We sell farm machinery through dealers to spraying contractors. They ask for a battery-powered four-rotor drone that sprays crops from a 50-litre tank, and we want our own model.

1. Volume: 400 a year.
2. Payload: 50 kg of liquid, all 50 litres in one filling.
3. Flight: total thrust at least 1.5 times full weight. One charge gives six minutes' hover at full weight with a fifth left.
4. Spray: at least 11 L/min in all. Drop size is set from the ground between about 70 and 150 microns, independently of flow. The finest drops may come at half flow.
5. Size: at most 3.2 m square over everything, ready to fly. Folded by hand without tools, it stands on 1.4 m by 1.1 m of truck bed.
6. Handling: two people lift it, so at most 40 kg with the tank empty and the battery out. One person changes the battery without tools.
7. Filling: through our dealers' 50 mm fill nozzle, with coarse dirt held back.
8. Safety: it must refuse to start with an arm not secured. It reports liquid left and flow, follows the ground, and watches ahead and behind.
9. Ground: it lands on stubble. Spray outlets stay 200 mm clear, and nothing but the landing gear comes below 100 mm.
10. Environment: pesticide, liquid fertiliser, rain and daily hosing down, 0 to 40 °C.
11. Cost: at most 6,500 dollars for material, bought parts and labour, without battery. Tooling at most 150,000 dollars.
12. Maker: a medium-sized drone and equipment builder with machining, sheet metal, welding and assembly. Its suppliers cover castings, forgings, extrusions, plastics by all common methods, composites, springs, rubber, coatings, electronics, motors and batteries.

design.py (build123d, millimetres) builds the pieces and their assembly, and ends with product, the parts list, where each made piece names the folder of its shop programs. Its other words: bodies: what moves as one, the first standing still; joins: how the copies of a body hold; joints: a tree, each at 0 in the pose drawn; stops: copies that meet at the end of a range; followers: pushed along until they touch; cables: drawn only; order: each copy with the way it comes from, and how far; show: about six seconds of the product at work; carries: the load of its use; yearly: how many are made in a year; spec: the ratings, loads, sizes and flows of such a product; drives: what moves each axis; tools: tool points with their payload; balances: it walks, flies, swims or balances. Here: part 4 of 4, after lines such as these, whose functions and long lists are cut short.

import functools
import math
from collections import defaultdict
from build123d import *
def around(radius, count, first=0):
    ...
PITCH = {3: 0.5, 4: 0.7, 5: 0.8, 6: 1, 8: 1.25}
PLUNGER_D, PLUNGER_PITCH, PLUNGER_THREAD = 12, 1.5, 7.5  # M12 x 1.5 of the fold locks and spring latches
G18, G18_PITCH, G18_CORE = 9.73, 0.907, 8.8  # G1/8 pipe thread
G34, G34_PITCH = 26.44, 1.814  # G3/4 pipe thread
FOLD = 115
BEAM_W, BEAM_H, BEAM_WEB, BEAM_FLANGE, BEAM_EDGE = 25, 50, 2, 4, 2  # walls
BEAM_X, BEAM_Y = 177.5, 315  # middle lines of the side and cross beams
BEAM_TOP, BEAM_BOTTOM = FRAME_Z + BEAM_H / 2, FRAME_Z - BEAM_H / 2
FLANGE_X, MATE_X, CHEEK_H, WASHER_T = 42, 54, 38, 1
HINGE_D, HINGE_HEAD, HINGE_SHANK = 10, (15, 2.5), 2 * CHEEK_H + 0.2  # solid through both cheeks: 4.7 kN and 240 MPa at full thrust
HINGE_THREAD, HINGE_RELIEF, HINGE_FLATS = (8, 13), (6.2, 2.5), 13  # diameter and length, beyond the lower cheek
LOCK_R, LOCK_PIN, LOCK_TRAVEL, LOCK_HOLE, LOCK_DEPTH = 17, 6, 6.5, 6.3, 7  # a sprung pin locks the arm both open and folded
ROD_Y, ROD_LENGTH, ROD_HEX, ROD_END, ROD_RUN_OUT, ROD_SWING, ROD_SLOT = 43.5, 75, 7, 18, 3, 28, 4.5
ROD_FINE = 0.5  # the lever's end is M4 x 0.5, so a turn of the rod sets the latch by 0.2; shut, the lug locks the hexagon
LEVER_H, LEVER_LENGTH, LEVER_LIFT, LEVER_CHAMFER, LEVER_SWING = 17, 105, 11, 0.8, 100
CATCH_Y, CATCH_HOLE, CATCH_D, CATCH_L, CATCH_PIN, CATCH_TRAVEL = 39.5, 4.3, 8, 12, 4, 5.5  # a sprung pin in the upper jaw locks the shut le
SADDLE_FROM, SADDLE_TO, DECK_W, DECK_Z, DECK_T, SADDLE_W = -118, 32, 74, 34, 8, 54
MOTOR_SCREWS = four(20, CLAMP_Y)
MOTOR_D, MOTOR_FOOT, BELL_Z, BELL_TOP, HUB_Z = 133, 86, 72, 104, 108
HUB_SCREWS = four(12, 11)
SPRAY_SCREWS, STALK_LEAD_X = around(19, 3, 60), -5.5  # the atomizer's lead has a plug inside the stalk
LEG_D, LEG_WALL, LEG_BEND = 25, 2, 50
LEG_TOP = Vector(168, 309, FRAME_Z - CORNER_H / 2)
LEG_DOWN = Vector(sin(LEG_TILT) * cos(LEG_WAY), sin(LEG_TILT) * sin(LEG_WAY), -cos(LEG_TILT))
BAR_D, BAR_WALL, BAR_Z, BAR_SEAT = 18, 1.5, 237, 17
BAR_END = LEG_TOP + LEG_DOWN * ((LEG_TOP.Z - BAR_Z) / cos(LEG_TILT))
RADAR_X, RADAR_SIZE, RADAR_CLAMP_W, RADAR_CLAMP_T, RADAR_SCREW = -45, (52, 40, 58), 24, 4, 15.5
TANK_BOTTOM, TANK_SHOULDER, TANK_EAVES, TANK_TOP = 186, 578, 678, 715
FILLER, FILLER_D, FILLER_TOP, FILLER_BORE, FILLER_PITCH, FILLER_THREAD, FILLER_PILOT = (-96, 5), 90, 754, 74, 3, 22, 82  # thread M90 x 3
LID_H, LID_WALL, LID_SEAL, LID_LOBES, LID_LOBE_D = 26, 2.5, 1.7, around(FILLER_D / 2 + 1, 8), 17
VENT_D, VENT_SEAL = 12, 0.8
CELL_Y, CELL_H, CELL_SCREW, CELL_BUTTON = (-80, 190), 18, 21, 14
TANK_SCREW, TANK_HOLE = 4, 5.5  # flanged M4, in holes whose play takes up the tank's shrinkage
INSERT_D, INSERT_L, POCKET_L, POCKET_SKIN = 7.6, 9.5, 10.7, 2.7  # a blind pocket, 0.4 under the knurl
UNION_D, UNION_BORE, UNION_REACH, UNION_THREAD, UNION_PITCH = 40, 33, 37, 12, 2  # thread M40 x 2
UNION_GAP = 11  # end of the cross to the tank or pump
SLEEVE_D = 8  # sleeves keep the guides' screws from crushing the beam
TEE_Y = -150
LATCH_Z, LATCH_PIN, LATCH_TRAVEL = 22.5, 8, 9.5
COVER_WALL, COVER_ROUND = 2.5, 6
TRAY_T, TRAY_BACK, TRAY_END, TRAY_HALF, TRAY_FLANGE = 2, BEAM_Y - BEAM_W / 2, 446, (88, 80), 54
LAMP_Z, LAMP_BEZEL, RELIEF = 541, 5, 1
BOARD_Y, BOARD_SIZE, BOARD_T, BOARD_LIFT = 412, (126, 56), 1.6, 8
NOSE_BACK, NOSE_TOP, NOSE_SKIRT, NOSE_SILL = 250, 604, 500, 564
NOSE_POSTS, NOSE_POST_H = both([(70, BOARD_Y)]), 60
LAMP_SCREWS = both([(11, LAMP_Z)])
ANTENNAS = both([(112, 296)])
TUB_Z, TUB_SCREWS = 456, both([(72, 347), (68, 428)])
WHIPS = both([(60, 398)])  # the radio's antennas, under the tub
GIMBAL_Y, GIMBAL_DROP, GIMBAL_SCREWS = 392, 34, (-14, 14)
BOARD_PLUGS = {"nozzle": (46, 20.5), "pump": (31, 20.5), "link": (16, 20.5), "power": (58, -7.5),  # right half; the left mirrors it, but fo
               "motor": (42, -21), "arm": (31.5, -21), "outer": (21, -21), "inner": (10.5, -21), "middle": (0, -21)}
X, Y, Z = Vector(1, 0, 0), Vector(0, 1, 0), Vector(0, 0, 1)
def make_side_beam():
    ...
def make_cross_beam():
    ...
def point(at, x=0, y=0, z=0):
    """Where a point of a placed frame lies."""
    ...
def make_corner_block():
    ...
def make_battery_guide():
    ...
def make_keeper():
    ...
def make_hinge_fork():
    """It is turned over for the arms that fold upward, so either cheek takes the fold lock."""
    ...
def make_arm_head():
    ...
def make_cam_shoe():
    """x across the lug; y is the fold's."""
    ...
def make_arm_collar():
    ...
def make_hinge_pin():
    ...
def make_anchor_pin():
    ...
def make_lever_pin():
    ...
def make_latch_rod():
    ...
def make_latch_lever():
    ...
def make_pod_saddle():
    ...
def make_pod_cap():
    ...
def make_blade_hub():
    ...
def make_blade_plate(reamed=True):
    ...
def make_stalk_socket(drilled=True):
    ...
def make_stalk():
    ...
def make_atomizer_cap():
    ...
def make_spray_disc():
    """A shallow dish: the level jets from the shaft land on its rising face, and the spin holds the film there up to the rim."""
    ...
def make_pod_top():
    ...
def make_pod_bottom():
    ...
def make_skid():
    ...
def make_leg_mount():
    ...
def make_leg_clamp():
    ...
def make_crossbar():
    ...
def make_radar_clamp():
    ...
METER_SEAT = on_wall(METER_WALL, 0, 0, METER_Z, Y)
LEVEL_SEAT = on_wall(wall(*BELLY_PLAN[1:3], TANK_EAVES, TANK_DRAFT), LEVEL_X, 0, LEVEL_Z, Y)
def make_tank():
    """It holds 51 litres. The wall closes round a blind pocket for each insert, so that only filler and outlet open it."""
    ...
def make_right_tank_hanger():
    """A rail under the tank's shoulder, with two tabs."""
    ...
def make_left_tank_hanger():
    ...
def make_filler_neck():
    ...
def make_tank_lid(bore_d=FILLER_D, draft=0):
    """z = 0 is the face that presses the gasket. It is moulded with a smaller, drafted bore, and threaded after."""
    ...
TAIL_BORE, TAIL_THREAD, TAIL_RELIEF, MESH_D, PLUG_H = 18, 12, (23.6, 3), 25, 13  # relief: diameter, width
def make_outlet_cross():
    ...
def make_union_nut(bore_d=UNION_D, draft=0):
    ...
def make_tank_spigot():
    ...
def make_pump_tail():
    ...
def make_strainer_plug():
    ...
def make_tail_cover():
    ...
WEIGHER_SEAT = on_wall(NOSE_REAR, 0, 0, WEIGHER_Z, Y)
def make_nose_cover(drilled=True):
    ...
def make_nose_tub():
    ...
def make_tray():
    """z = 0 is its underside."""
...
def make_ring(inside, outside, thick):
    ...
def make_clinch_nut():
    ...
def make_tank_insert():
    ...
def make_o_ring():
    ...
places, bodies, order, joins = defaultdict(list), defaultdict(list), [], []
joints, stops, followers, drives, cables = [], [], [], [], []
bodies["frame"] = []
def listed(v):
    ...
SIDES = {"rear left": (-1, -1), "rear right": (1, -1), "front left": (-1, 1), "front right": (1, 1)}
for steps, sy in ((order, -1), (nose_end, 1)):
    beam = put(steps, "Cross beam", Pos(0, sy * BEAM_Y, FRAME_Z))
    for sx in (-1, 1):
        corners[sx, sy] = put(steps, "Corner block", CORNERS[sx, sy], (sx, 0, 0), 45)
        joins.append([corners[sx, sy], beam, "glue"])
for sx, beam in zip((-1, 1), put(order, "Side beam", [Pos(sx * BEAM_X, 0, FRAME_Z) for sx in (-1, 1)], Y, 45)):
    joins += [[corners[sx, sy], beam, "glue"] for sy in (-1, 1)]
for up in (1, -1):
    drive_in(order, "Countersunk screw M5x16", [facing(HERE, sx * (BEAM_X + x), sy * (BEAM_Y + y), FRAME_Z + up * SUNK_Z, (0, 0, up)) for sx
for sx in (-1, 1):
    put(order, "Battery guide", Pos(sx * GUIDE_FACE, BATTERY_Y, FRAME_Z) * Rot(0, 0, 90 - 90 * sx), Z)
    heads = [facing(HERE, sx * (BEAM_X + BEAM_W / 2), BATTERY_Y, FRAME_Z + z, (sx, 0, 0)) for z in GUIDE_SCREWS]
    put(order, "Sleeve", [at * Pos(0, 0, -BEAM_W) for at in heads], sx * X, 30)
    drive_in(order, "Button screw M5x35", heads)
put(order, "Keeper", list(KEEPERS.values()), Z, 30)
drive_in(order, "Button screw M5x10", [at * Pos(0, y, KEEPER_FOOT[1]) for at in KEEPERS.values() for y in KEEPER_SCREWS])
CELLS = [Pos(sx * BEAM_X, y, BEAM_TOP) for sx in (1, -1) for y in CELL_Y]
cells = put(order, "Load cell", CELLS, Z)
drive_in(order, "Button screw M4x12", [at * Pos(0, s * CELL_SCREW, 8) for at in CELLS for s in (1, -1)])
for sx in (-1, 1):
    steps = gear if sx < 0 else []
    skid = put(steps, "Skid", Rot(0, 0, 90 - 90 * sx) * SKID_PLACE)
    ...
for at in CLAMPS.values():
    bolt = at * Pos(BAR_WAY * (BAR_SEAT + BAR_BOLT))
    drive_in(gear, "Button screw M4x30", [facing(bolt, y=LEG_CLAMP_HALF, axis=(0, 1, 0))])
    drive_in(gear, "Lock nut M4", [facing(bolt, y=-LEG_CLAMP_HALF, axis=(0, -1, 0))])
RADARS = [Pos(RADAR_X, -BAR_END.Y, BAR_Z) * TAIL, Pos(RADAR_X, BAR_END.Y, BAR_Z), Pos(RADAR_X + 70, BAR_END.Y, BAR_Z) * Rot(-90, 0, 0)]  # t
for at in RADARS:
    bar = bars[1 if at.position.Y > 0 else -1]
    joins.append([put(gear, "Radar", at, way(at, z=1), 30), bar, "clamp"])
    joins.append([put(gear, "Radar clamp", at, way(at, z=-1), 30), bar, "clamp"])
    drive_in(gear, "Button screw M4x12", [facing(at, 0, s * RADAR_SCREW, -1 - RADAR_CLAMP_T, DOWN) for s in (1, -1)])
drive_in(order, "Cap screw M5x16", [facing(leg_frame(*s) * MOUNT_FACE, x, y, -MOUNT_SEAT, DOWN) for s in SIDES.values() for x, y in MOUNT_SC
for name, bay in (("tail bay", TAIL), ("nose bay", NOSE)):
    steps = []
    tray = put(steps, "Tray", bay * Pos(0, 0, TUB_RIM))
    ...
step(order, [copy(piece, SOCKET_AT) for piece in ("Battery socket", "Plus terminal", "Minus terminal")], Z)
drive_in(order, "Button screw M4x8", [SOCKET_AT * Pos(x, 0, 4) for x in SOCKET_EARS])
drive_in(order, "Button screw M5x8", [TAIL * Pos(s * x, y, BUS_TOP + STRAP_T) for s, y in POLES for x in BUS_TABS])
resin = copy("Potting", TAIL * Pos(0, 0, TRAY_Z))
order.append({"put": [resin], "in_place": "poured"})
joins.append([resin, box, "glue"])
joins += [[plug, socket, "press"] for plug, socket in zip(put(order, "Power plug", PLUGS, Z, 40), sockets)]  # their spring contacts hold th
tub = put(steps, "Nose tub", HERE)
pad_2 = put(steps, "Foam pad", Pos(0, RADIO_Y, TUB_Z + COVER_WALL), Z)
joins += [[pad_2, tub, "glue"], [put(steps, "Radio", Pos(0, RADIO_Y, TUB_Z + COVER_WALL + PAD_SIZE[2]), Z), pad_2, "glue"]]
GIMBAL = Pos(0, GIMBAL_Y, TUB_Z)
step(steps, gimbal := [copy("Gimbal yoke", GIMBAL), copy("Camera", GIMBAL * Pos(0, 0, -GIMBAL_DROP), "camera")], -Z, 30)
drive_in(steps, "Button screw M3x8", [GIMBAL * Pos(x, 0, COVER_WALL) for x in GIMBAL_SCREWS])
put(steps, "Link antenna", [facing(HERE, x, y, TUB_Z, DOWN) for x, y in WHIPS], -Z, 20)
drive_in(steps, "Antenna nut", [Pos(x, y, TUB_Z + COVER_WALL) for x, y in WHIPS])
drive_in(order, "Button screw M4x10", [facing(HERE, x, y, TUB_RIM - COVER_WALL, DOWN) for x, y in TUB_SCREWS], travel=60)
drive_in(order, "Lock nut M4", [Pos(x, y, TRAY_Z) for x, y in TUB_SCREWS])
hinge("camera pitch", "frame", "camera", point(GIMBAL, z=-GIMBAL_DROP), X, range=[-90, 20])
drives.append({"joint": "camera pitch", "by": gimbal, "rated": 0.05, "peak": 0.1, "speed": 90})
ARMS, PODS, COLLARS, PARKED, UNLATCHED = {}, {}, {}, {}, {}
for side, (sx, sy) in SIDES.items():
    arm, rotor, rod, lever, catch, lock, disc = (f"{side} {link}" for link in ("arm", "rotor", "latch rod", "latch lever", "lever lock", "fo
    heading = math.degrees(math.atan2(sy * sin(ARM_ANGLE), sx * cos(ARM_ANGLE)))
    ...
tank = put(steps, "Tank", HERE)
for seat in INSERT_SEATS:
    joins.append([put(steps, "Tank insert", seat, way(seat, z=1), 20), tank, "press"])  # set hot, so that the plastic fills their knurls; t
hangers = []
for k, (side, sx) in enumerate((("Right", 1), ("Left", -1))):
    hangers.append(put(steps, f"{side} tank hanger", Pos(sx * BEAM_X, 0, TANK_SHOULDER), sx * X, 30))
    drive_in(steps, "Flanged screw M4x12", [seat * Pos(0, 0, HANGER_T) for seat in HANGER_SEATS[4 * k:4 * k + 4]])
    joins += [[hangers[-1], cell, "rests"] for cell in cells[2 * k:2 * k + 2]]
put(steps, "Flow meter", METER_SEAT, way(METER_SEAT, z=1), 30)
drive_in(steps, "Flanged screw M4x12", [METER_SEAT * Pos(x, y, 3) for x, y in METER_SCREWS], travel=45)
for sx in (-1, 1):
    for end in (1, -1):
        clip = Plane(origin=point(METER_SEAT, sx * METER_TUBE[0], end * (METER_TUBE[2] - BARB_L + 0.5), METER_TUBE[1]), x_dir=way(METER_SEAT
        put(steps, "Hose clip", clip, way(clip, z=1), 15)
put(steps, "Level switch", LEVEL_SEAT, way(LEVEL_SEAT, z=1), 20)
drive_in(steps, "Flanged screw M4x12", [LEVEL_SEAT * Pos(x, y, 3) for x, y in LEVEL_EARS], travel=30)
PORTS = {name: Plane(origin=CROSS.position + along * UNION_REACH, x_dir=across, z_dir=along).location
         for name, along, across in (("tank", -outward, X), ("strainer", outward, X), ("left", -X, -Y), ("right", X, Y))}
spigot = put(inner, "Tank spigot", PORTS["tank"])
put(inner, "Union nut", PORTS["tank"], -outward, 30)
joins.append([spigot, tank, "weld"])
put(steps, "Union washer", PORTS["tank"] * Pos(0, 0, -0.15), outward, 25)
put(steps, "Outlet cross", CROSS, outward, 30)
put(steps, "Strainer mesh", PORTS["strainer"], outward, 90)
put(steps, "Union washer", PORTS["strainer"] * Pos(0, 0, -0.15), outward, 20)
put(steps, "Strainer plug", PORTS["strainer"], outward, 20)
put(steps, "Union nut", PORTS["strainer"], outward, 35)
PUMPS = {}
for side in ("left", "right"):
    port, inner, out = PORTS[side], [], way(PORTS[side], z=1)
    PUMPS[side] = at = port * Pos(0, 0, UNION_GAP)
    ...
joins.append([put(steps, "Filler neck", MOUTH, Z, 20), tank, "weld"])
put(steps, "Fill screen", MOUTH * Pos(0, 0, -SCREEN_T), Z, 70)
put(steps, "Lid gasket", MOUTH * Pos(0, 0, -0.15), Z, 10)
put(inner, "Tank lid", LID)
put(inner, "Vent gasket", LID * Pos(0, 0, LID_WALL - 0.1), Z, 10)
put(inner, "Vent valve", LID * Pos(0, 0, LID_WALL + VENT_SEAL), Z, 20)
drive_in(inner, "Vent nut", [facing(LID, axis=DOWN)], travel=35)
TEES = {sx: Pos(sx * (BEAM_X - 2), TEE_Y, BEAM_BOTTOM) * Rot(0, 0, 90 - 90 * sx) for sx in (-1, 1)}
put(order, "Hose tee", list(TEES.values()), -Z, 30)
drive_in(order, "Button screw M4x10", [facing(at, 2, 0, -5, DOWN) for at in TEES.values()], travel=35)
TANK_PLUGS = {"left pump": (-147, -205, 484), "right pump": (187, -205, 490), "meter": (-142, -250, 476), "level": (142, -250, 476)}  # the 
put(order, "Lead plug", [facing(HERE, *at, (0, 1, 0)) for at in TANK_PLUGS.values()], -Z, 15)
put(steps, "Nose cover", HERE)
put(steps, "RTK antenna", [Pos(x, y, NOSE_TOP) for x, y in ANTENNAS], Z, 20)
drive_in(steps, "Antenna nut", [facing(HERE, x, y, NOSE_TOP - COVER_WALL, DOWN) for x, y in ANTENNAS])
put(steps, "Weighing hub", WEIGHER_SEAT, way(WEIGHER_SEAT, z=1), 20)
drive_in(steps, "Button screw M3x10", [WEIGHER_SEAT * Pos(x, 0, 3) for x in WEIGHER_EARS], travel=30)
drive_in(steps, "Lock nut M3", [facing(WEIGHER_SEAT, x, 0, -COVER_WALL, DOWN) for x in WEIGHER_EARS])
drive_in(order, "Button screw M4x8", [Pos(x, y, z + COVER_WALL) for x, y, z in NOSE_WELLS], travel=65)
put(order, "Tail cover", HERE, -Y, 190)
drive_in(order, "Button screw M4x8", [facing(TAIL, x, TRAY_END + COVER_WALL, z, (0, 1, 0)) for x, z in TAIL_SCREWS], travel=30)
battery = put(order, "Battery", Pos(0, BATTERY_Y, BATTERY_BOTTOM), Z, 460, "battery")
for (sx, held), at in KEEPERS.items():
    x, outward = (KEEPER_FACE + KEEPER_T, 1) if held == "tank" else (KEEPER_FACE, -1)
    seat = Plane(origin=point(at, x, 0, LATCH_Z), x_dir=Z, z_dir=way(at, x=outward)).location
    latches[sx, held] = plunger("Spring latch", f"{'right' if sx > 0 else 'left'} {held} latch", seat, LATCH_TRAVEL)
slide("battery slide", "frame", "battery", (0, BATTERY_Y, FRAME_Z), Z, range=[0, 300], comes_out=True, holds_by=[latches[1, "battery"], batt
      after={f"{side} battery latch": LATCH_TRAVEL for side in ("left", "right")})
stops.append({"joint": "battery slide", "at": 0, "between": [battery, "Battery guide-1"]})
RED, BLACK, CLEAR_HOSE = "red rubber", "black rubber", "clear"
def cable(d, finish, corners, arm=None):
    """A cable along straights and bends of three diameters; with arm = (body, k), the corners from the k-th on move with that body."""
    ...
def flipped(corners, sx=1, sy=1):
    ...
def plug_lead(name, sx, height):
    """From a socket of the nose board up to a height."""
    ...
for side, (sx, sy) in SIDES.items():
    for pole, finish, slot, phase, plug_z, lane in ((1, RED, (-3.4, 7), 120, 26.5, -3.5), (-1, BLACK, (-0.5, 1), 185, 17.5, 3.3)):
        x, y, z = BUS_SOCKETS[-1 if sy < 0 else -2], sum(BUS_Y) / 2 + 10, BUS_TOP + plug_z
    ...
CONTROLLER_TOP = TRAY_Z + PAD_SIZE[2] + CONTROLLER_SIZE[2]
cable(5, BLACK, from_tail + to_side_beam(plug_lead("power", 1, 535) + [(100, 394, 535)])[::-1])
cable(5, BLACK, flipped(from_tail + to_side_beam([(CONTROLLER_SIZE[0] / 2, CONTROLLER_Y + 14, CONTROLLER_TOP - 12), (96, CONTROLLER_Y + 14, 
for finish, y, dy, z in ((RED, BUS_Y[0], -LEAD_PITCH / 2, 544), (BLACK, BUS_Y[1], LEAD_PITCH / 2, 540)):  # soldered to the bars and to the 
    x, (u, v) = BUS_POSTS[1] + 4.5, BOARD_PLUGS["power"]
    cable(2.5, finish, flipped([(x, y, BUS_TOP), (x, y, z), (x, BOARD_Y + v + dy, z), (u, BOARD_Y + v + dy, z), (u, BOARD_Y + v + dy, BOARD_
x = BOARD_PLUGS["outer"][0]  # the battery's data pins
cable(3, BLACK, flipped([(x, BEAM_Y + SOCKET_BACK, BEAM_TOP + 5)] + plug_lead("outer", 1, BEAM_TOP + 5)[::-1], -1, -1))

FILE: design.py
def out_of_tail(name, sx, height, x, z):
    """From a socket of the tail board, over the tray's edge and forward under the cross beam."""
    y = BOARD_Y + BOARD_PLUGS[name][1]
    return flipped(plug_lead(name, 1, height) + [(x, min(y, 416), height), (x, min(y, 408), z), (x, 322, z)], sx, -1)

def down_the_leg(sx, sy, radar):
    """Along the inside of a leg and the crossbar, to a radar's side; cable ties hold it there"""
    top, low = (LEG_TOP + LEG_DOWN * length - X * (LEG_D / 2 + gap) for length, gap in ((80, 3), (226, 2)))
    end = point(radar, 0, 0, 20) + X * sx * RADAR_SIZE[0] / 2
    return flipped([top, low, (140, BAR_END.Y, BAR_Z + 11.5)], sx, sy) + [(end.X + sx * 30, end.Y, BAR_Z + 11.5), end + X * sx * 14, end]


# ---- Tank: hoses, pumps, meter and level switch
for side, sx in (("left", -1), ("right", 1)):
    x, z, half = METER_TUBE
    pump, meter = PUMPS[side], lambda y: point(METER_SEAT, sx * x, y, z)
    cable(12, CLEAR_HOSE, [point(pump, 0, PUMP_PORT[0], PUMP_PORT[1] - BARB_L), point(pump, 0, PUMP_PORT[0], PUMP_PORT[1] + 39), (sx * 131, -226, 222), meter(-half - 54), meter(BARB_L - half)])
    cable(12, CLEAR_HOSE, [meter(half - BARB_L), meter(half + 48), (sx * 60, TEE_Y - 6, 455), (sx * 92, TEE_Y, BEAM_BOTTOM - TEE_DROP), point(TEES[sx], -16, 0, -TEE_DROP)])
    u, _, w = TANK_PLUGS[f"{side} pump"]
    slack = [(150, -268, 485), (u, -245, w), (u, -165, w), (u, -100, 497), (178, -10, 497), (162, -112, 425), (122, -158, 372)] if sx > 0 else [(u, -280, w), (u, -168, w), (-122, -150, 372)]
    cable(5, BLACK, out_of_tail("pump", sx, 552, 108, 483) + slack + [(sx * 150, -114, 250), point(pump, 0, 50, 84), point(pump, 0, 19, 84)])
u, _, w = TANK_PLUGS["level"]
cable(3, BLACK, out_of_tail("inner", -1, 546, 97, 490) + [(-u, -296, w), (-u, -166, w), (-30, -148, 430), point(METER_SEAT, 0, 84, 9), point(METER_SEAT, 0, 28, 9)])
level = LEVEL_SEAT * Pos(0, 0, 11.5)
cable(3, BLACK, out_of_tail("inner", 1, 546, 97, 490) + [(u, -296, w), (u, -166, w), (156, -140, 386), point(level, *LEVEL_LEAD * 50), point(level, *LEVEL_LEAD * 22)])

# ---- Radars, lamp and weighing
ROW_Y = BOARD_Y + BOARD_PLUGS["outer"][1]
cable(3.5, BLACK, flipped(plug_lead("outer", 1, 546) + [(102, ROW_Y, 546), (102, ROW_Y, 476), (102, 340, 476)], 1, -1) + down_the_leg(1, -1, RADARS[0]))
cable(3.5, BLACK, plug_lead("outer", -1, 546) + [(-112, ROW_Y, 546), (-112, ROW_Y, 476), (-124, 335, 476)] + down_the_leg(-1, 1, RADARS[1]))
cable(3.5, BLACK, plug_lead("outer", 1, 546) + [(112, ROW_Y, 546), (112, ROW_Y, 476), (124, 335, 476)] + down_the_leg(1, 1, RADARS[2])[:3] + [
    point(RADARS[2], x, y, z) for x, y, z in ((78, -11.5, 0), (60, -11.5, 10), (46, 0, 22), (RADAR_SIZE[0] / 2, 0, 22))])
cable(3, BLACK, flipped(plug_lead("middle", 1, 548) + [(0, BOARD_Y, 548), (0, TRAY_END - 14, LAMP_Z), (0, TRAY_END, LAMP_Z)], 1, -1))
for at in CELLS:
    sx, y, rear = math.copysign(1, at.position.X), at.position.Y, at.position.Y < 0
    port = point(WEIGHER_SEAT, 52, -14 if rear else 14, 8)
    x, z = BEAM_X + 9, BEAM_TOP + 1.6
    run = [(x, y + CELL_SCREW + 5, BEAM_TOP + 8), (x, y + 42, BEAM_TOP + 8)] + [(x, 90, BEAM_TOP + 8), (x + 8, 140, z), (x + 8, 224, z)] * rear
    cable(3, BLACK, flipped(run + [(140, port.Y - 3 * rear, z + (3 if rear else 8)), (90, port.Y, port.Z), (abs(port.X), port.Y, port.Z)], sx))
port = point(WEIGHER_SEAT, 0, -50, 8)
cable(3, BLACK, [port, point(WEIGHER_SEAT, 0, -62, 8), (0, 280, port.Z - 12), (0, 280, 568), (0, 340, 568)] + plug_lead("middle", 1, 556)[::-1])

# ---- Flight controller, antennas, radio and camera
top, radio_z = CONTROLLER_TOP, TUB_Z + COVER_WALL + PAD_SIZE[2] + 8
x = BOARD_PLUGS["link"][0]
cable(5, BLACK, plug_lead("link", 1, 560) + [(x, CONTROLLER_Y, 560), (x, CONTROLLER_Y, top)])
for x, y in ANTENNAS:
    s = math.copysign(1, x)
    cable(3, BLACK, [(x, y, NOSE_TOP - 9), (x, y, 572), (s * 66, CONTROLLER_Y, 572), (s * 66, CONTROLLER_Y, top - 9), (s * CONTROLLER_SIZE[0] / 2, CONTROLLER_Y, top - 9)])
cable(4, BLACK, [(CONTROLLER_SIZE[0] / 2, CONTROLLER_Y + 14, top - 9), (60, CONTROLLER_Y + 14, top - 9), (94, 380, top - 9), (94, 380, radio_z), (60, RADIO_Y + 10, radio_z), (RADIO_SIZE[0] / 2, RADIO_Y + 10, radio_z)])
cable(3, BLACK, [GIMBAL.position, (0, GIMBAL_Y, radio_z), (0, RADIO_Y + RADIO_SIZE[1] / 2, radio_z)])
for x, y in WHIPS:
    cable(2, BLACK, [(x, y, TUB_Z + 9), (x, y, radio_z + 4), (x * 0.4, y, radio_z + 4), (x * 0.4, RADIO_Y + RADIO_SIZE[1] / 2, radio_z + 4)])


def copies(piece, shape):
    return [at * shape for at in places[piece]]


if __name__ == "__main__":
    assembly = Compound(children=[
        *copies("Side beam", make_side_beam()),  # Side beam
        *copies("Cross beam", make_cross_beam()),  # Cross beam
        *copies("Corner block", make_corner_block()),  # Corner block
        *copies("Battery guide", make_battery_guide()),  # Battery guide
        *copies("Keeper", make_keeper()),  # Keeper
        *copies("Hinge fork", make_hinge_fork()),  # Hinge fork
        *copies("Arm head", make_arm_head()),  # Arm head
        *copies("Arm collar", make_arm_collar()),  # Arm collar
        *copies("Hinge pin", make_hinge_pin()),  # Hinge pin
        *copies("Anchor pin", make_anchor_pin()),  # Anchor pin
        *copies("Lever pin", make_lever_pin()),  # Lever pin
        *copies("Latch rod", make_latch_rod()),  # Latch rod
        *copies("Latch lever", make_latch_lever()),  # Latch lever
        *copies("Cam shoe", make_cam_shoe()),  # Cam shoe
        *copies("Pod saddle", make_pod_saddle()),  # Pod saddle
        *copies("Pod cap", make_pod_cap()),  # Pod cap
        *copies("Pod top", make_pod_top()),  # Pod top
        *copies("Pod bottom", make_pod_bottom()),  # Pod bottom
        *copies("Blade hub", make_blade_hub()),  # Blade hub
        *copies("Blade plate", make_blade_plate()),  # Blade plate
        *copies("Stalk socket", make_stalk_socket()),  # Stalk socket
        *copies("Stalk", make_stalk()),  # Stalk
        *copies("Atomizer cap", make_atomizer_cap()),  # Atomizer cap
        *copies("Spray disc", make_spray_disc()),  # Spray disc
        *copies("Skid", make_skid()),  # Skid
        *copies("Leg mount", make_leg_mount()),  # Leg mount
        *copies("Leg clamp", make_leg_clamp()),  # Leg clamp
        *copies("Crossbar", make_crossbar()),  # Crossbar
        *copies("Radar clamp", make_radar_clamp()),  # Radar clamp
        *copies("Tank", make_tank()),  # Tank
        *copies("Filler neck", make_filler_neck()),  # Filler neck
        *copies("Right tank hanger", make_right_tank_hanger()),  # Right tank hanger
        *copies("Left tank hanger", make_left_tank_hanger()),  # Left tank hanger
        *copies("Tank lid", make_tank_lid()),  # Tank lid
        *copies("Outlet cross", make_outlet_cross()),  # Outlet cross
        *copies("Union nut", make_union_nut()),  # Union nut
        *copies("Tank spigot", make_tank_spigot()),  # Tank spigot
        *copies("Pump tail", make_pump_tail()),  # Pump tail
        *copies("Strainer plug", make_strainer_plug()),  # Strainer plug
        *copies("Tail cover", make_tail_cover()),  # Tail cover
        *copies("Nose cover", make_nose_cover()),  # Nose cover
        *copies("Nose tub", make_nose_tub()),  # Nose tub
        *copies("Tray", make_tray()),  # Tray
        *copies("Bus box", make_bus_box()),  # Bus box
        *copies("Bus bar", make_bus_bar()),  # Bus bar
        *copies("Connector board", make_connector_board()),  # Connector board
        *copies("Arm tube", make_arm_tube()),  # Arm tube
        *copies("Blade CCW", make_blade(1)),  # Blade CCW
        *copies("Blade CW", make_blade(-1)),  # Blade CW
        *copies("Motor base", make_motor_base()),  # Motor base
        *copies("Motor stator", make_motor_stator()),  # Motor stator
        *copies("Motor magnets", make_motor_magnets()),  # Motor magnets
        *copies("Motor bell", make_motor_bell()),  # Motor bell
        *copies("Motor bearing", make_motor_bearing()),  # Motor bearing
        *copies("Speed controller", make_speed_controller()),  # Speed controller
        *copies("Atomizer motor", make_atomizer_motor()),  # Atomizer motor
        *copies("Atomizer rotor", make_atomizer_rotor()),  # Atomizer rotor
        *copies("Hose elbow", make_hose_elbow()),  # Hose elbow
        *copies("Drip valve", make_drip_valve()),  # Drip valve
        *copies("Arm switch", make_arm_switch()),  # Arm switch
        *copies("Lever lock body", make_lever_lock_body()),  # Lever lock body
        *copies("Lever lock pin", make_lever_lock_pin()),  # Lever lock pin
        *copies("Fold lock body", make_plunger_body(LOCK_PIN, LOCK_TRAVEL)),  # Fold lock body
        *copies("Fold lock pin", make_plunger_pin(LOCK_PIN, LOCK_TRAVEL)),  # Fold lock pin
        *copies("Spring latch body", make_plunger_body(LATCH_PIN, LATCH_TRAVEL)),  # Spring latch body
        *copies("Spring latch pin", make_plunger_pin(LATCH_PIN, LATCH_TRAVEL, bevel=7)),  # Spring latch pin
        *copies("Grommet", make_grommet()),  # Grommet
        *copies("Battery", make_battery()),  # Battery
        *copies("Battery socket", make_battery_socket()),  # Battery socket
        *copies("Plus terminal", make_plus_terminal()),  # Plus terminal
        *copies("Minus terminal", make_minus_terminal()),  # Minus terminal
        *copies("Power socket", make_power_socket()),  # Power socket
        *copies("Power plug", make_power_plug()),  # Power plug
        *copies("Potting", make_potting()),  # Potting
        *copies("Lead plug", make_lead_plug()),  # Lead plug
        *copies("Load cell", make_load_cell()),  # Load cell
        *copies("Weighing hub", make_weighing_hub()),  # Weighing hub
        *copies("Flow meter", make_flow_meter()),  # Flow meter
        *copies("Pump", make_pump()),  # Pump
        *copies("Pump impeller", make_pump_impeller()),  # Pump impeller
        *copies("Hose tee", make_hose_tee()),  # Hose tee
        *copies("Hose clip", make_hose_clip()),  # Hose clip
        *copies("Level switch", make_level_switch()),  # Level switch
        *copies("Fill screen", make_fill_screen()),  # Fill screen
        *copies("Strainer mesh", make_strainer_mesh()),  # Strainer mesh
        *copies("Vent valve", make_vent_valve()),  # Vent valve
        *copies("Radar", make_radar()),  # Radar
        *copies("Gimbal yoke", make_gimbal_yoke()),  # Gimbal yoke
        *copies("Camera", make_camera()),  # Camera
        *copies("RTK antenna", make_antenna()),  # RTK antenna
        *copies("Link antenna", make_link_antenna()),  # Link antenna
        *copies("Antenna nut", make_hexagon(17, 12, 4)),  # Antenna nut
        *copies("Tail lamp", make_tail_lamp()),  # Tail lamp
        *copies("Flight controller", module(*CONTROLLER_SIZE)),  # Flight controller
        *copies("Radio", module(*RADIO_SIZE)),  # Radio
        *copies("Foam pad", module(*PAD_SIZE)),  # Foam pad
        *copies("Cover post", make_hexagon(7, 4, NOSE_POST_H)),  # Cover post
        *copies("Sleeve", make_ring(5.3, SLEEVE_D, BEAM_W)),  # Sleeve
        *copies("Thrust washer", make_ring(8.2, 22, WASHER_T)),  # Thrust washer
        *copies("Hinge washer", make_ring(HINGE_D + 0.2, 22, WASHER_T)),  # Hinge washer
        *copies("Union washer", make_ring(30, UNION_D - 0.4, 2)),  # Union washer
        *copies("Lid gasket", make_ring(FILLER_BORE, FILLER_D - 0.4, 2)),  # Lid gasket
        *copies("Vent gasket", make_ring(VENT_D + 0.2, 24, 1)),  # Vent gasket
        *copies("Vent nut", make_hexagon(17, VENT_D, 6)),  # Vent nut
        *copies("Tank insert", make_tank_insert()),  # Tank insert
        *copies("Shoulder screw", make_shoulder_screw()),  # Shoulder screw
        *copies("Board post", make_ring(3, 4.2, BOARD_LIFT + TRAY_T)),  # Board post
        *copies("Button screw M3x10", make_screw("ISO7380", 3, 10)),  # Button screw M3x10
        *copies("Button screw M3x6", make_screw("ISO7380", 3, 6)),  # Button screw M3x6
        *copies("Button screw M3x8", make_screw("ISO7380", 3, 8)),  # Button screw M3x8
        *copies("Button screw M4x10", make_screw("ISO7380", 4, 10)),  # Button screw M4x10
        *copies("Button screw M4x12", make_screw("ISO7380", 4, 12)),  # Button screw M4x12
        *copies("Button screw M4x14", make_screw("ISO7380", 4, 14)),  # Button screw M4x14
        *copies("Button screw M4x30", make_screw("ISO7380", 4, 30)),  # Button screw M4x30
        *copies("Button screw M4x6", make_screw("ISO7380", 4, 6)),  # Button screw M4x6
        *copies("Button screw M4x8", make_screw("ISO7380", 4, 8)),  # Button screw M4x8
        *copies("Button screw M5x10", make_screw("ISO7380", 5, 10)),  # Button screw M5x10
        *copies("Button screw M5x35", make_screw("ISO7380", 5, 35)),  # Button screw M5x35
        *copies("Button screw M5x40", make_screw("ISO7380", 5, 40)),  # Button screw M5x40
        *copies("Button screw M5x8", make_screw("ISO7380", 5, 8)),  # Button screw M5x8
        *copies("Cap screw M3x12", make_screw("ISO4762", 3, 12)),  # Cap screw M3x12
        *copies("Cap screw M3x25", make_screw("ISO4762", 3, 25)),  # Cap screw M3x25
        *copies("Cap screw M3x30", make_screw("ISO4762", 3, 30)),  # Cap screw M3x30
        *copies("Cap screw M3x35", make_screw("ISO4762", 3, 35)),  # Cap screw M3x35
        *copies("Cap screw M4x40", make_screw("ISO4762", 4, 40)),  # Cap screw M4x40
        *copies("Cap screw M5x16", make_screw("ISO4762", 5, 16)),  # Cap screw M5x16
        *copies("Cap screw M5x40", make_screw("ISO4762", 5, 40)),  # Cap screw M5x40
        *copies("Cap screw M6x20", make_screw("ISO4762", 6, 20)),  # Cap screw M6x20
        *copies("Clinch nut M4", make_clinch_nut()),  # Clinch nut M4
        *copies("Countersunk screw M5x16", make_sunk_screw(16)),  # Countersunk screw M5x16
        *copies("Dowel 5x12", make_dowel(12)),  # Dowel 5x12
        *copies("Dowel 5x8", make_dowel(8)),  # Dowel 5x8
        *copies("Flanged screw M4x12", make_flanged_screw(12)),  # Flanged screw M4x12
        *copies("Lock nut M3", make_lock_nut(3)),  # Lock nut M3
        *copies("Lock nut M4", make_lock_nut(4)),  # Lock nut M4
        *copies("Lock nut M5", make_lock_nut(5)),  # Lock nut M5
        *copies("Lock nut M6", make_lock_nut(6)),  # Lock nut M6
        *copies("Lock nut M8", make_lock_nut(8)),  # Lock nut M8
        *copies("O-ring", make_o_ring()),  # O-ring
        *copies("Tapping screw", make_tapping_screw()),  # Tapping screw
        *copies("Washer M6", make_ring(6.4, 12, PLAIN_WASHER)),  # Washer M6
        *copies("Washer M8", make_ring(8.4, 16, PLAIN_WASHER)),  # Washer M8
    ])


def thread(male, d, start, end, pitch=None):
    return {"male": male, "d": d, "pitch": pitch or PITCH[d], "from": listed(start), "to": listed(end)}


def made(folder, material, finish, **more):
    return {"folder": folder, "material": material, "finish": finish, **more}


def bought(name, material, finish, grams, **more):
    return {"bought": name, "material": material, "finish": finish, "grams": grams, **more}


def stainless(name):
    return {"bought": name, "material": "stainless steel", "finish": "stainless steel"}


def tempered(name):
    return {"bought": name, "material": "alloy steel 10.9", "finish": "zinc steel"}


MOTOR = "brushless outrunner motor 11122, 60 KV, 18S, 3100 W, IP68"
ATOMIZER = "sealed brushless atomizer motor with CAN driver, hollow shaft, 75 V 100 W, input held to 1.8 A"
PUMP = "brushless pump motor with impeller head and CAN driver, 75 V 30 W, 8 L/min, G3/4 inlet"
SOCKET = "battery blade socket 100 V 400 A, 600 A for 30 s, four data pins, anti-spark"
LEVER_LOCK = "small index plunger M8, hardened pin 4, travel 5.5, spring 8 to 20 N, no rest position"
FOLD_LOCK = "short index plunger M12 x 1.5, hardened pin 6, travel 6.5, spring 8 to 20 N, with rest position"
SPRING_LATCH = "spring latch M12 x 1.5, bevelled pin 8, travel 9.5, spring 8 to 20 N, with rest position"
PLUNGER_THREADS = [thread(True, PLUNGER_D, (0, 0, 0), (0, 0, -PLUNGER_THREAD), PLUNGER_PITCH)]
GIMBAL_CAMERA = "servo gimbal with camera and night lamp, one axis, 12 V 6 W"


def running(turns):
    """Rotors, discs and pumps after so many turns of the rotors."""
    return {f"{side} {link}": 360 * turns * rate for side in SIDES for link, rate in (("rotor", 1), ("disc", 2))} | {"left pump": 720 * turns, "right pump": 720 * turns}


product = {
    "name": "Four-rotor crop sprayer, 50 L",
    "yearly": 400,
    "balances": True,
    "pieces": {
        "Side beam": made("side_beam", "aluminium 6061-T6", "black anodised"),
        "Cross beam": made("cross_beam", "aluminium 6061-T6", "black anodised"),
        "Corner block": made("corner_block", "aluminium 6061-T6", "black anodised"),
        "Battery guide": made("battery_guide", "aluminium 6063-T6", "black anodised"),
        "Keeper": made("keeper", "aluminium 6061-T6", "black anodised"),
        "Hinge fork": made("hinge_fork", "aluminium 6061-T6", "black anodised"),
        "Arm head": made("arm_head", "aluminium 7075-T6", "black anodised"),
        "Arm collar": made("arm_collar", "aluminium 6061-T6", "black anodised"),
        "Hinge pin": made("hinge_pin", "stainless steel 420", "stainless steel", threads=[thread(True, HINGE_THREAD[0], (0, 0, -HINGE_SHANK - HINGE_RELIEF[1]), (0, 0, -HINGE_SHANK - HINGE_THREAD[1]))]),
        "Anchor pin": made("anchor_pin", "stainless steel 420", "stainless steel", threads=[thread(False, 4, (-4, 0, 0), (4, 0, 0))]),
        "Lever pin": made("lever_pin", "stainless steel 420", "stainless steel", threads=[thread(False, 4, (-4, 0, 0), (4, 0, 0), ROD_FINE)]),
        "Latch rod": made("latch_rod", "stainless steel 420", "stainless steel", threads=[thread(True, 4, (0, 0, z), (0, 0, z + ROD_END - ROD_RUN_OUT), pitch)
                                                                                          for z, pitch in ((0, PITCH[4]), (ROD_LENGTH - ROD_END + ROD_RUN_OUT, ROD_FINE))]),
        "Latch lever": made("latch_lever", "aluminium 7075-T6", "black anodised"),
        "Cam shoe": made("cam_shoe", "phosphor bronze", "bronze"),
        "Pod saddle": made("pod_saddle", "aluminium 6061-T6", "black anodised"),
        "Pod cap": made("pod_cap", "aluminium 6061-T6", "black anodised"),
        "Pod top": made("pod_top", "PA6-GF30", "black plastic"),
        "Pod bottom": made("pod_bottom", "PA6-GF30", "black plastic"),
        "Blade hub": made("blade_hub", "aluminium 6061-T6", "black anodised"),
        "Blade plate": made("blade_plate", "aluminium 6061-T6", "black anodised"),
        "Stalk socket": made("stalk_socket", "PA6-GF30", "black plastic"),
        "Stalk": made("stalk", "aluminium 6063-T6", "black anodised"),
        "Atomizer cap": made("atomizer_cap", "aluminium 6061-T6", "black anodised"),
        "Spray disc": made("spray_disc", "acetal (POM)", "black plastic"),
        "Skid": made("skid", "aluminium 6061-T6", "black paint"),
        "Leg mount": made("leg_mount", "aluminium 6061-T6", "black anodised"),
        "Leg clamp": made("leg_clamp", "aluminium 6061-T6", "black anodised"),
        "Crossbar": made("crossbar", "aluminium 6063-T6", "black paint"),
        "Radar clamp": made("radar_clamp", "aluminium 6063-T6", "black anodised"),
        "Tank": made("tank", "HDPE", "#f1e9e0 plastic"),
        "Filler neck": made("filler_neck", "HDPE", "#f1e9e0 plastic", threads=[thread(True, FILLER_D, (0, 0, -1), (0, 0, -FILLER_THREAD), FILLER_PITCH)]),
        "Right tank hanger": made("right_tank_hanger", "aluminium 6061-T6", "black anodised"),
        "Left tank hanger": made("left_tank_hanger", "aluminium 6061-T6", "black anodised"),
        "Tank lid": made("tank_lid", "PP", "black plastic", threads=[thread(False, FILLER_D, (0, 0, -5), (0, 0, LID_WALL - LID_H), FILLER_PITCH)]),
        "Outlet cross": made("outlet_cross", "PP", "black plastic", threads=[thread(True, UNION_D, (x * UNION_REACH, y * UNION_REACH, 0), (x * (UNION_REACH - UNION_THREAD), y * (UNION_REACH - UNION_THREAD), 0), UNION_PITCH) for x, y in around(1, 4)]),
        "Union nut": made("union_nut", "PP", "black plastic", threads=[thread(False, UNION_D, (0, 0, 1 - UNION_THREAD), (0, 0, 1), UNION_PITCH)]),

        "Tank spigot": made("tank_spigot", "HDPE", "#f1e9e0 plastic"),
        "Pump tail": made("pump_tail", "acetal (POM)", "black plastic", threads=[thread(True, G34, (0, 0, UNION_GAP + 3), (0, 0, UNION_GAP + TAIL_THREAD), G34_PITCH)]),
        "Strainer plug": made("strainer_plug", "PP", "black plastic"),
        "Tail cover": made("tail_cover", "ASA", "#f2cb12 plastic"),
        "Nose cover": made("nose_cover", "ASA", "#f2cb12 plastic"),
        "Nose tub": made("nose_tub", "ASA", "dark grey plastic"),
        "Tray": made("tray", "aluminium 5052-H32", "black anodised"),
        "Bus box": made("bus_box", "PC-ABS V0", "black plastic"),
        "Bus bar": made("bus_bar", "copper", "tin"),
        "Connector board": made("connector_board", "FR4", "green paint"),
        "Arm tube": bought("carbon fibre tube 50 x 46 x 690, cut and drilled", "carbon fibre", "#242428 plastic", 320),
        "Blade CCW": bought("folding propeller blade 48 inch, carbon composite, CCW", "carbon fibre", "#45464c plastic", 230),
        "Blade CW": bought("folding propeller blade 48 inch, carbon composite, CW", "carbon fibre", "#45464c plastic", 230),
        "Motor base": bought(MOTOR, "aluminium", "black anodised", 290, threads=[thread(False, 5, (x, y, DECK_Z), (x, y, DECK_Z + 9)) for x, y in MOTOR_SCREWS]),
        "Motor stator": bought(MOTOR, "copper", "copper", 720),
        "Motor magnets": bought(MOTOR, "steel", "nickel", 330),
        "Motor bell": bought(MOTOR, "aluminium", "#2b2b2f paint", 310, threads=[thread(False, 4, (x, y, HUB_Z), (x, y, HUB_Z - 9)) for x, y in HUB_SCREWS]),
        "Motor bearing": bought(MOTOR, "steel", "steel", 30),
        "Speed controller": bought("potted sensorless speed controller 18S 150 A, PWM input, sealed bullet sockets", "aluminium", "#2b2b2f paint", 190),
        "Atomizer motor": bought(ATOMIZER, "aluminium", "black anodised", 140, threads=[thread(False, 3, (x, y, 0), (x, y, -8)) for x, y in SPRAY_SCREWS]),
        "Atomizer rotor": bought(ATOMIZER, "stainless steel", "stainless steel", 55, threads=[thread(False, 4, (0, 0, SPRAY_SHAFT_END), (0, 0, SPRAY_SHAFT_END + 7))]),
        "Hose elbow": bought("push-in elbow G1/8 with sealing ring, 8 mm tube, 10 bar", "pbt", "light grey plastic", 14, threads=[thread(True, G18, (0, 0, 0), (0, 0, -6), G18_PITCH)]),
        "Drip valve": bought("push-in anti-drip check valve, 8 mm stem and tube, opens at 0.15 bar", "PP", "light grey plastic", 6),
        "Arm switch": bought("inductive proximity switch M5 x 0.5, 1.5 mm on all metals, 12 V, IP67", "stainless steel", "stainless steel", 3, threads=[thread(True, 5, (0, 0, 0), (0, 0, -20), 0.5)]),
        "Lever lock body": bought(LEVER_LOCK, "stainless steel", "stainless steel", 6, threads=[thread(True, CATCH_D, (0, 0, 0), (0, 0, -CATCH_L))]),
        "Lever lock pin": bought(LEVER_LOCK, "stainless steel", "black plastic", 3),
        "Fold lock body": bought(FOLD_LOCK, "stainless steel", "stainless steel", 14, threads=PLUNGER_THREADS),
        "Fold lock pin": bought(FOLD_LOCK, "stainless steel", "black plastic", 10),
        "Spring latch body": bought(SPRING_LATCH, "stainless steel", "stainless steel", 12, threads=PLUNGER_THREADS),
        "Spring latch pin": bought(SPRING_LATCH, "stainless steel", "black plastic", 12),
        "Grommet": bought("rubber grommet for a 5 mm hole, 5 x 2.6, 6 mm panel", "rubber EPDM", "black rubber", 0.3),
        "Battery": bought("lithium polymer smart battery 18S 66.6 V 30 Ah, 20 C, with protection, switch, thermistors and CAN", "aluminium", "#47464a paint", 13500),
        "Battery socket": bought(SOCKET, "PA6-GF30 V0", "black plastic", 45),
        "Plus terminal": bought(SOCKET, "copper", "gold", 74),
        "Minus terminal": bought(SOCKET, "copper", "gold", 88),
        "Power socket": bought("keyed two-pole power socket 100 V 150 A, bus bar mount", "PA6 V0", "orange plastic", 14),
        "Power plug": bought("keyed two-pole angled power plug 100 V 150 A", "PA6 V0", "orange plastic", 18),
        "Potting": bought("two-part polyurethane potting resin, soft, UL94 V0", "polyurethane resin", "dark grey plastic", 170),
        "Lead plug": bought("inline plug and socket, four poles, keyed, 100 V 4 A, IP67", "TPU", "black plastic", 8),
        "Load cell": bought("button load cell 50 kg, IP67", "aluminium", "black anodised", 45),
        "Weighing hub": bought("weighing hub, four channels, CAN, 12 V 1 W", "ABS", "black plastic", 75),
        "Flow meter": bought("twin impeller flow meter, barbs for 12 x 9 hose, CAN, 12 V", "PA6", "dark grey plastic", 110),
        "Pump": bought(PUMP, "PPS", "dark grey plastic", 260, threads=[thread(False, G34, (0, 0, 0), (0, 0, TAIL_THREAD + 1), G34_PITCH)]),
        "Pump impeller": bought(PUMP, "PPS", "black plastic", 25),
        "Hose tee": bought("push-in reducing tee 12 - 8 - 8 with lug", "pbt", "black plastic", 18),
        "Hose clip": bought("stepless ear clip for 12 mm hose", "stainless steel", "stainless steel", 1),
        "Level switch": bought("capacitive level switch for plastic walls, two lugs, CAN, 12 V, IP67", "ABS", "black plastic", 16),
        "Fill screen": bought("tank fill strainer basket 73 x 60", "PP", "white plastic", 20),
        "Strainer mesh": bought("strainer cartridge 25 x 86, 50 mesh", "stainless steel", "stainless steel", 8),
        "Vent valve": bought("bulkhead tank vent valve M12 x 1", "PP", "dark grey plastic", 5, threads=[thread(True, 12, (0, 0, 0), (0, 0, -10), 1)]),
        "Radar": bought("24 GHz radar module, CAN, 12 V 2 W, IP67", "PC", "#6f6d72 plastic", 95, threads=[thread(False, 4, (0, s * RADAR_SCREW, 1), (0, s * RADAR_SCREW, 10)) for s in (1, -1)]),
        "Gimbal yoke": bought(GIMBAL_CAMERA, "PA6", "black plastic", 45, threads=[thread(False, 3, (x, 0, 0), (x, 0, -7)) for x in GIMBAL_SCREWS]),
        "Camera": bought(GIMBAL_CAMERA, "aluminium", "black anodised", 55),
        "RTK antenna": bought("helical RTK antenna, M12 x 1 stud", "ASA", "dark grey plastic", 35, threads=[thread(True, 12, (0, 0, 0), (0, 0, -9), 1)]),
        "Link antenna": bought("whip antenna 2.4 GHz with coax lead, M12 x 1 stud, IP67", "TPU", "black plastic", 14, threads=[thread(True, 12, (0, 0, 0), (0, 0, -9), 1)]),
        "Antenna nut": bought("panel nut M12 x 1", "brass", "nickel", 4, threads=[thread(False, 12, (0, 0, 0), (0, 0, 4), 1)]),
        "Tail lamp": bought("LED status lamp, CAN, 12 V 1 W, IP67", "PC", "#303036 plastic", 12, threads=[thread(False, 3, (x, 0, 0), (x, 0, 6)) for x, _ in LAMP_SCREWS]),
        "Flight controller": bought("agricultural flight controller with RTK receiver, two supply inputs 15 to 80 V, 5 W, 12 V out, IP67", "aluminium", "#3a4656 paint", 95),
        "Radio": bought("radio and video link, air unit, two antenna ports, 12 V 4 W, 12 V out", "aluminium", "black anodised", 60),
        "Foam pad": bought("self-adhesive damping pad 56 x 30 x 3", "foam", "dark grey foam", 1),
        "Cover post": bought("brass pillar 7 x 60, tapped M4 through", "brass", "nickel", 15, threads=[thread(False, 4, (0, 0, 0), (0, 0, NOSE_POST_H))]),
        "Sleeve": bought("aluminium round spacer 5.3 x 8 x 25, plain", "aluminium", "aluminium", 2),
        "Thrust washer": bought("acetal thrust washer 8.2 x 22 x 1", "acetal (POM)", "white plastic", 0.5),
        "Hinge washer": bought("acetal thrust washer 10.2 x 22 x 1", "acetal (POM)", "white plastic", 0.4),
        "Union washer": bought("flat union washer 30 x 39.6 x 2, EPDM", "rubber EPDM", "black rubber", 1),
        "Lid gasket": bought("flat lid gasket 74 x 89.6 x 2, EPDM", "rubber EPDM", "black rubber", 4),
        "Vent gasket": bought("flat gasket 12.2 x 24 x 1, EPDM", "rubber EPDM", "black rubber", 0.4),
        "Vent nut": bought("plastic lock nut M12 x 1", "PP", "dark grey plastic", 1, threads=[thread(False, VENT_D, (0, 0, 0), (0, 0, 6), 1)]),
        "Tank insert": bought("knurled heat-set insert M4 x 9.5, 8 over the knurl, for a 7.6 hole, stainless", "stainless steel", "stainless steel", 2, threads=[thread(False, TANK_SCREW, (0, 0, 0), (0, 0, -INSERT_L))]),
        "Shoulder screw": bought("shoulder screw 8 x 30, M6, ISO 7379, 12.9, zinc flake", "alloy steel 12.9", "zinc steel", 19, threads=[thread(True, 6, (0, 0, -2.6), (0, 0, -11))]),
        "Board post": {"bought": "STANDOFF M3x10", "material": "stainless steel", "finish": "stainless steel"},
        "Button screw M3x10": stainless("ISO7380 M3x10"),
        "Button screw M3x6": stainless("ISO7380 M3x6"),
        "Button screw M3x8": stainless("ISO7380 M3x8"),
        "Button screw M4x10": stainless("ISO7380 M4x10"),
        "Button screw M4x12": stainless("ISO7380 M4x12"),
        "Button screw M4x14": stainless("ISO7380 M4x14"),
        "Button screw M4x30": stainless("ISO7380 M4x30"),
        "Button screw M4x6": stainless("ISO7380 M4x6"),
        "Button screw M4x8": stainless("ISO7380 M4x8"),
        "Button screw M5x10": stainless("ISO7380 M5x10"),
        "Button screw M5x35": stainless("ISO7380 M5x35"),
        "Button screw M5x40": stainless("ISO7380 M5x40"),
        "Button screw M5x8": stainless("ISO7380 M5x8"),
        "Cap screw M3x12": stainless("ISO4762 M3x12"),
        "Cap screw M3x25": stainless("ISO4762 M3x25"),
        "Cap screw M3x30": stainless("ISO4762 M3x30"),
        "Cap screw M3x35": stainless("ISO4762 M3x35"),
        "Cap screw M4x40": stainless("ISO4762 M4x40"),
        "Cap screw M5x16": stainless("ISO4762 M5x16"),
        "Cap screw M5x40": stainless("ISO4762 M5x40"),
        "Cap screw M6x20": tempered("ISO4762 M6x20"),
        "Clinch nut M4": {"bought": "CLINCH M4", "material": "stainless steel", "finish": "stainless steel"},
        "Countersunk screw M5x16": tempered("ISO10642 M5x16"),
        "Dowel 5x12": stainless("ISO2338 5x12"),
        "Dowel 5x8": stainless("ISO2338 5x8"),
        "Flanged screw M4x12": bought("flanged button head socket screw M4 x 12, ISO 7380-2, A2-70", "stainless steel", "stainless steel", 1.8, threads=[thread(True, 4, (0, 0, 0), (0, 0, -12))]),
        "Lock nut M3": stainless("ISO10511 M3"),
        "Lock nut M4": stainless("ISO10511 M4"),
        "Lock nut M5": stainless("ISO7040 M5"),
        "Lock nut M6": stainless("ISO7040 M6"),
        "Lock nut M8": stainless("ISO7040 M8"),
        "O-ring": {"bought": "ORING 5x1.5", "material": "rubber FKM"},
        "Tapping screw": {"bought": "TAPPING 2.9x13", "material": "stainless steel", "finish": "stainless steel"},
        "Washer M6": tempered("ISO7089 M6"),
        "Washer M8": stainless("ISO7089 M8"),
    },
    "bodies": dict(bodies),
    "joins": joins,
    "joints": joints,
    "stops": stops,
    "followers": followers,
    "drives": drives,
    "tools": [{"on": tank, "at": [0, 40, 470], "payload_kg": 50}],
    "carries": [{"on": hangers, "newtons": 490}],
    "cables": cables,
    "order": order,
    "show": [
        {"move": running(3) | {"camera pitch": -80}, "seconds": 2, "steady": True},
        {"move": running(6) | {"camera pitch": 0}, "seconds": 2, "steady": True},
        {"move": {f"{side} rotor": 6 * 360 + PARKED[side][f"{side} rotor"] for side in SIDES} | {f"{side} lever lock": CATCH_TRAVEL for side in SIDES}, "seconds": 0.6},
        {"move": {name: at for side in SIDES for name, at in PARKED[side].items() if "blade" in name} | {f"{side} latch lever": LEVER_SWING for side in SIDES}, "seconds": 0.8},
        {"move": {f"{side} {link}": at for side in SIDES for link, at in (("lever lock", 0), ("latch rod", ROD_SWING), ("fold lock", LOCK_TRAVEL))}, "seconds": 0.3},
        {"move": {f"{side} fold": FOLD for side in ("front right", "rear left")}, "seconds": 0.9},
        {"move": {f"{side} fold": FOLD for side in ("front left", "rear right")}, "seconds": 0.9},
        {"move": {f"{side} fold lock": 0 for side in SIDES}, "seconds": 0.2}],
    "spec": {"grams": 45300,  # 31.8 kg and a 13.5 kg battery, tank empty
             "volts": 66.6,
             "loads": [{"in": tank, "bar": 0.12},  # the tank is vented: 0.6 m of water at 2 g
                       {"on": "Blade hub-1", "newtons": 430, "way": [0, 0, 1]}],  # a rotor's full thrust
             "flows": [{"of": "water", "bar": 0.12, "in": [*FILLER, TANK_EAVES], "out": listed(point(PORTS[side], z=UNION_GAP)), "bore": 12} for side in PUMPS]},
}
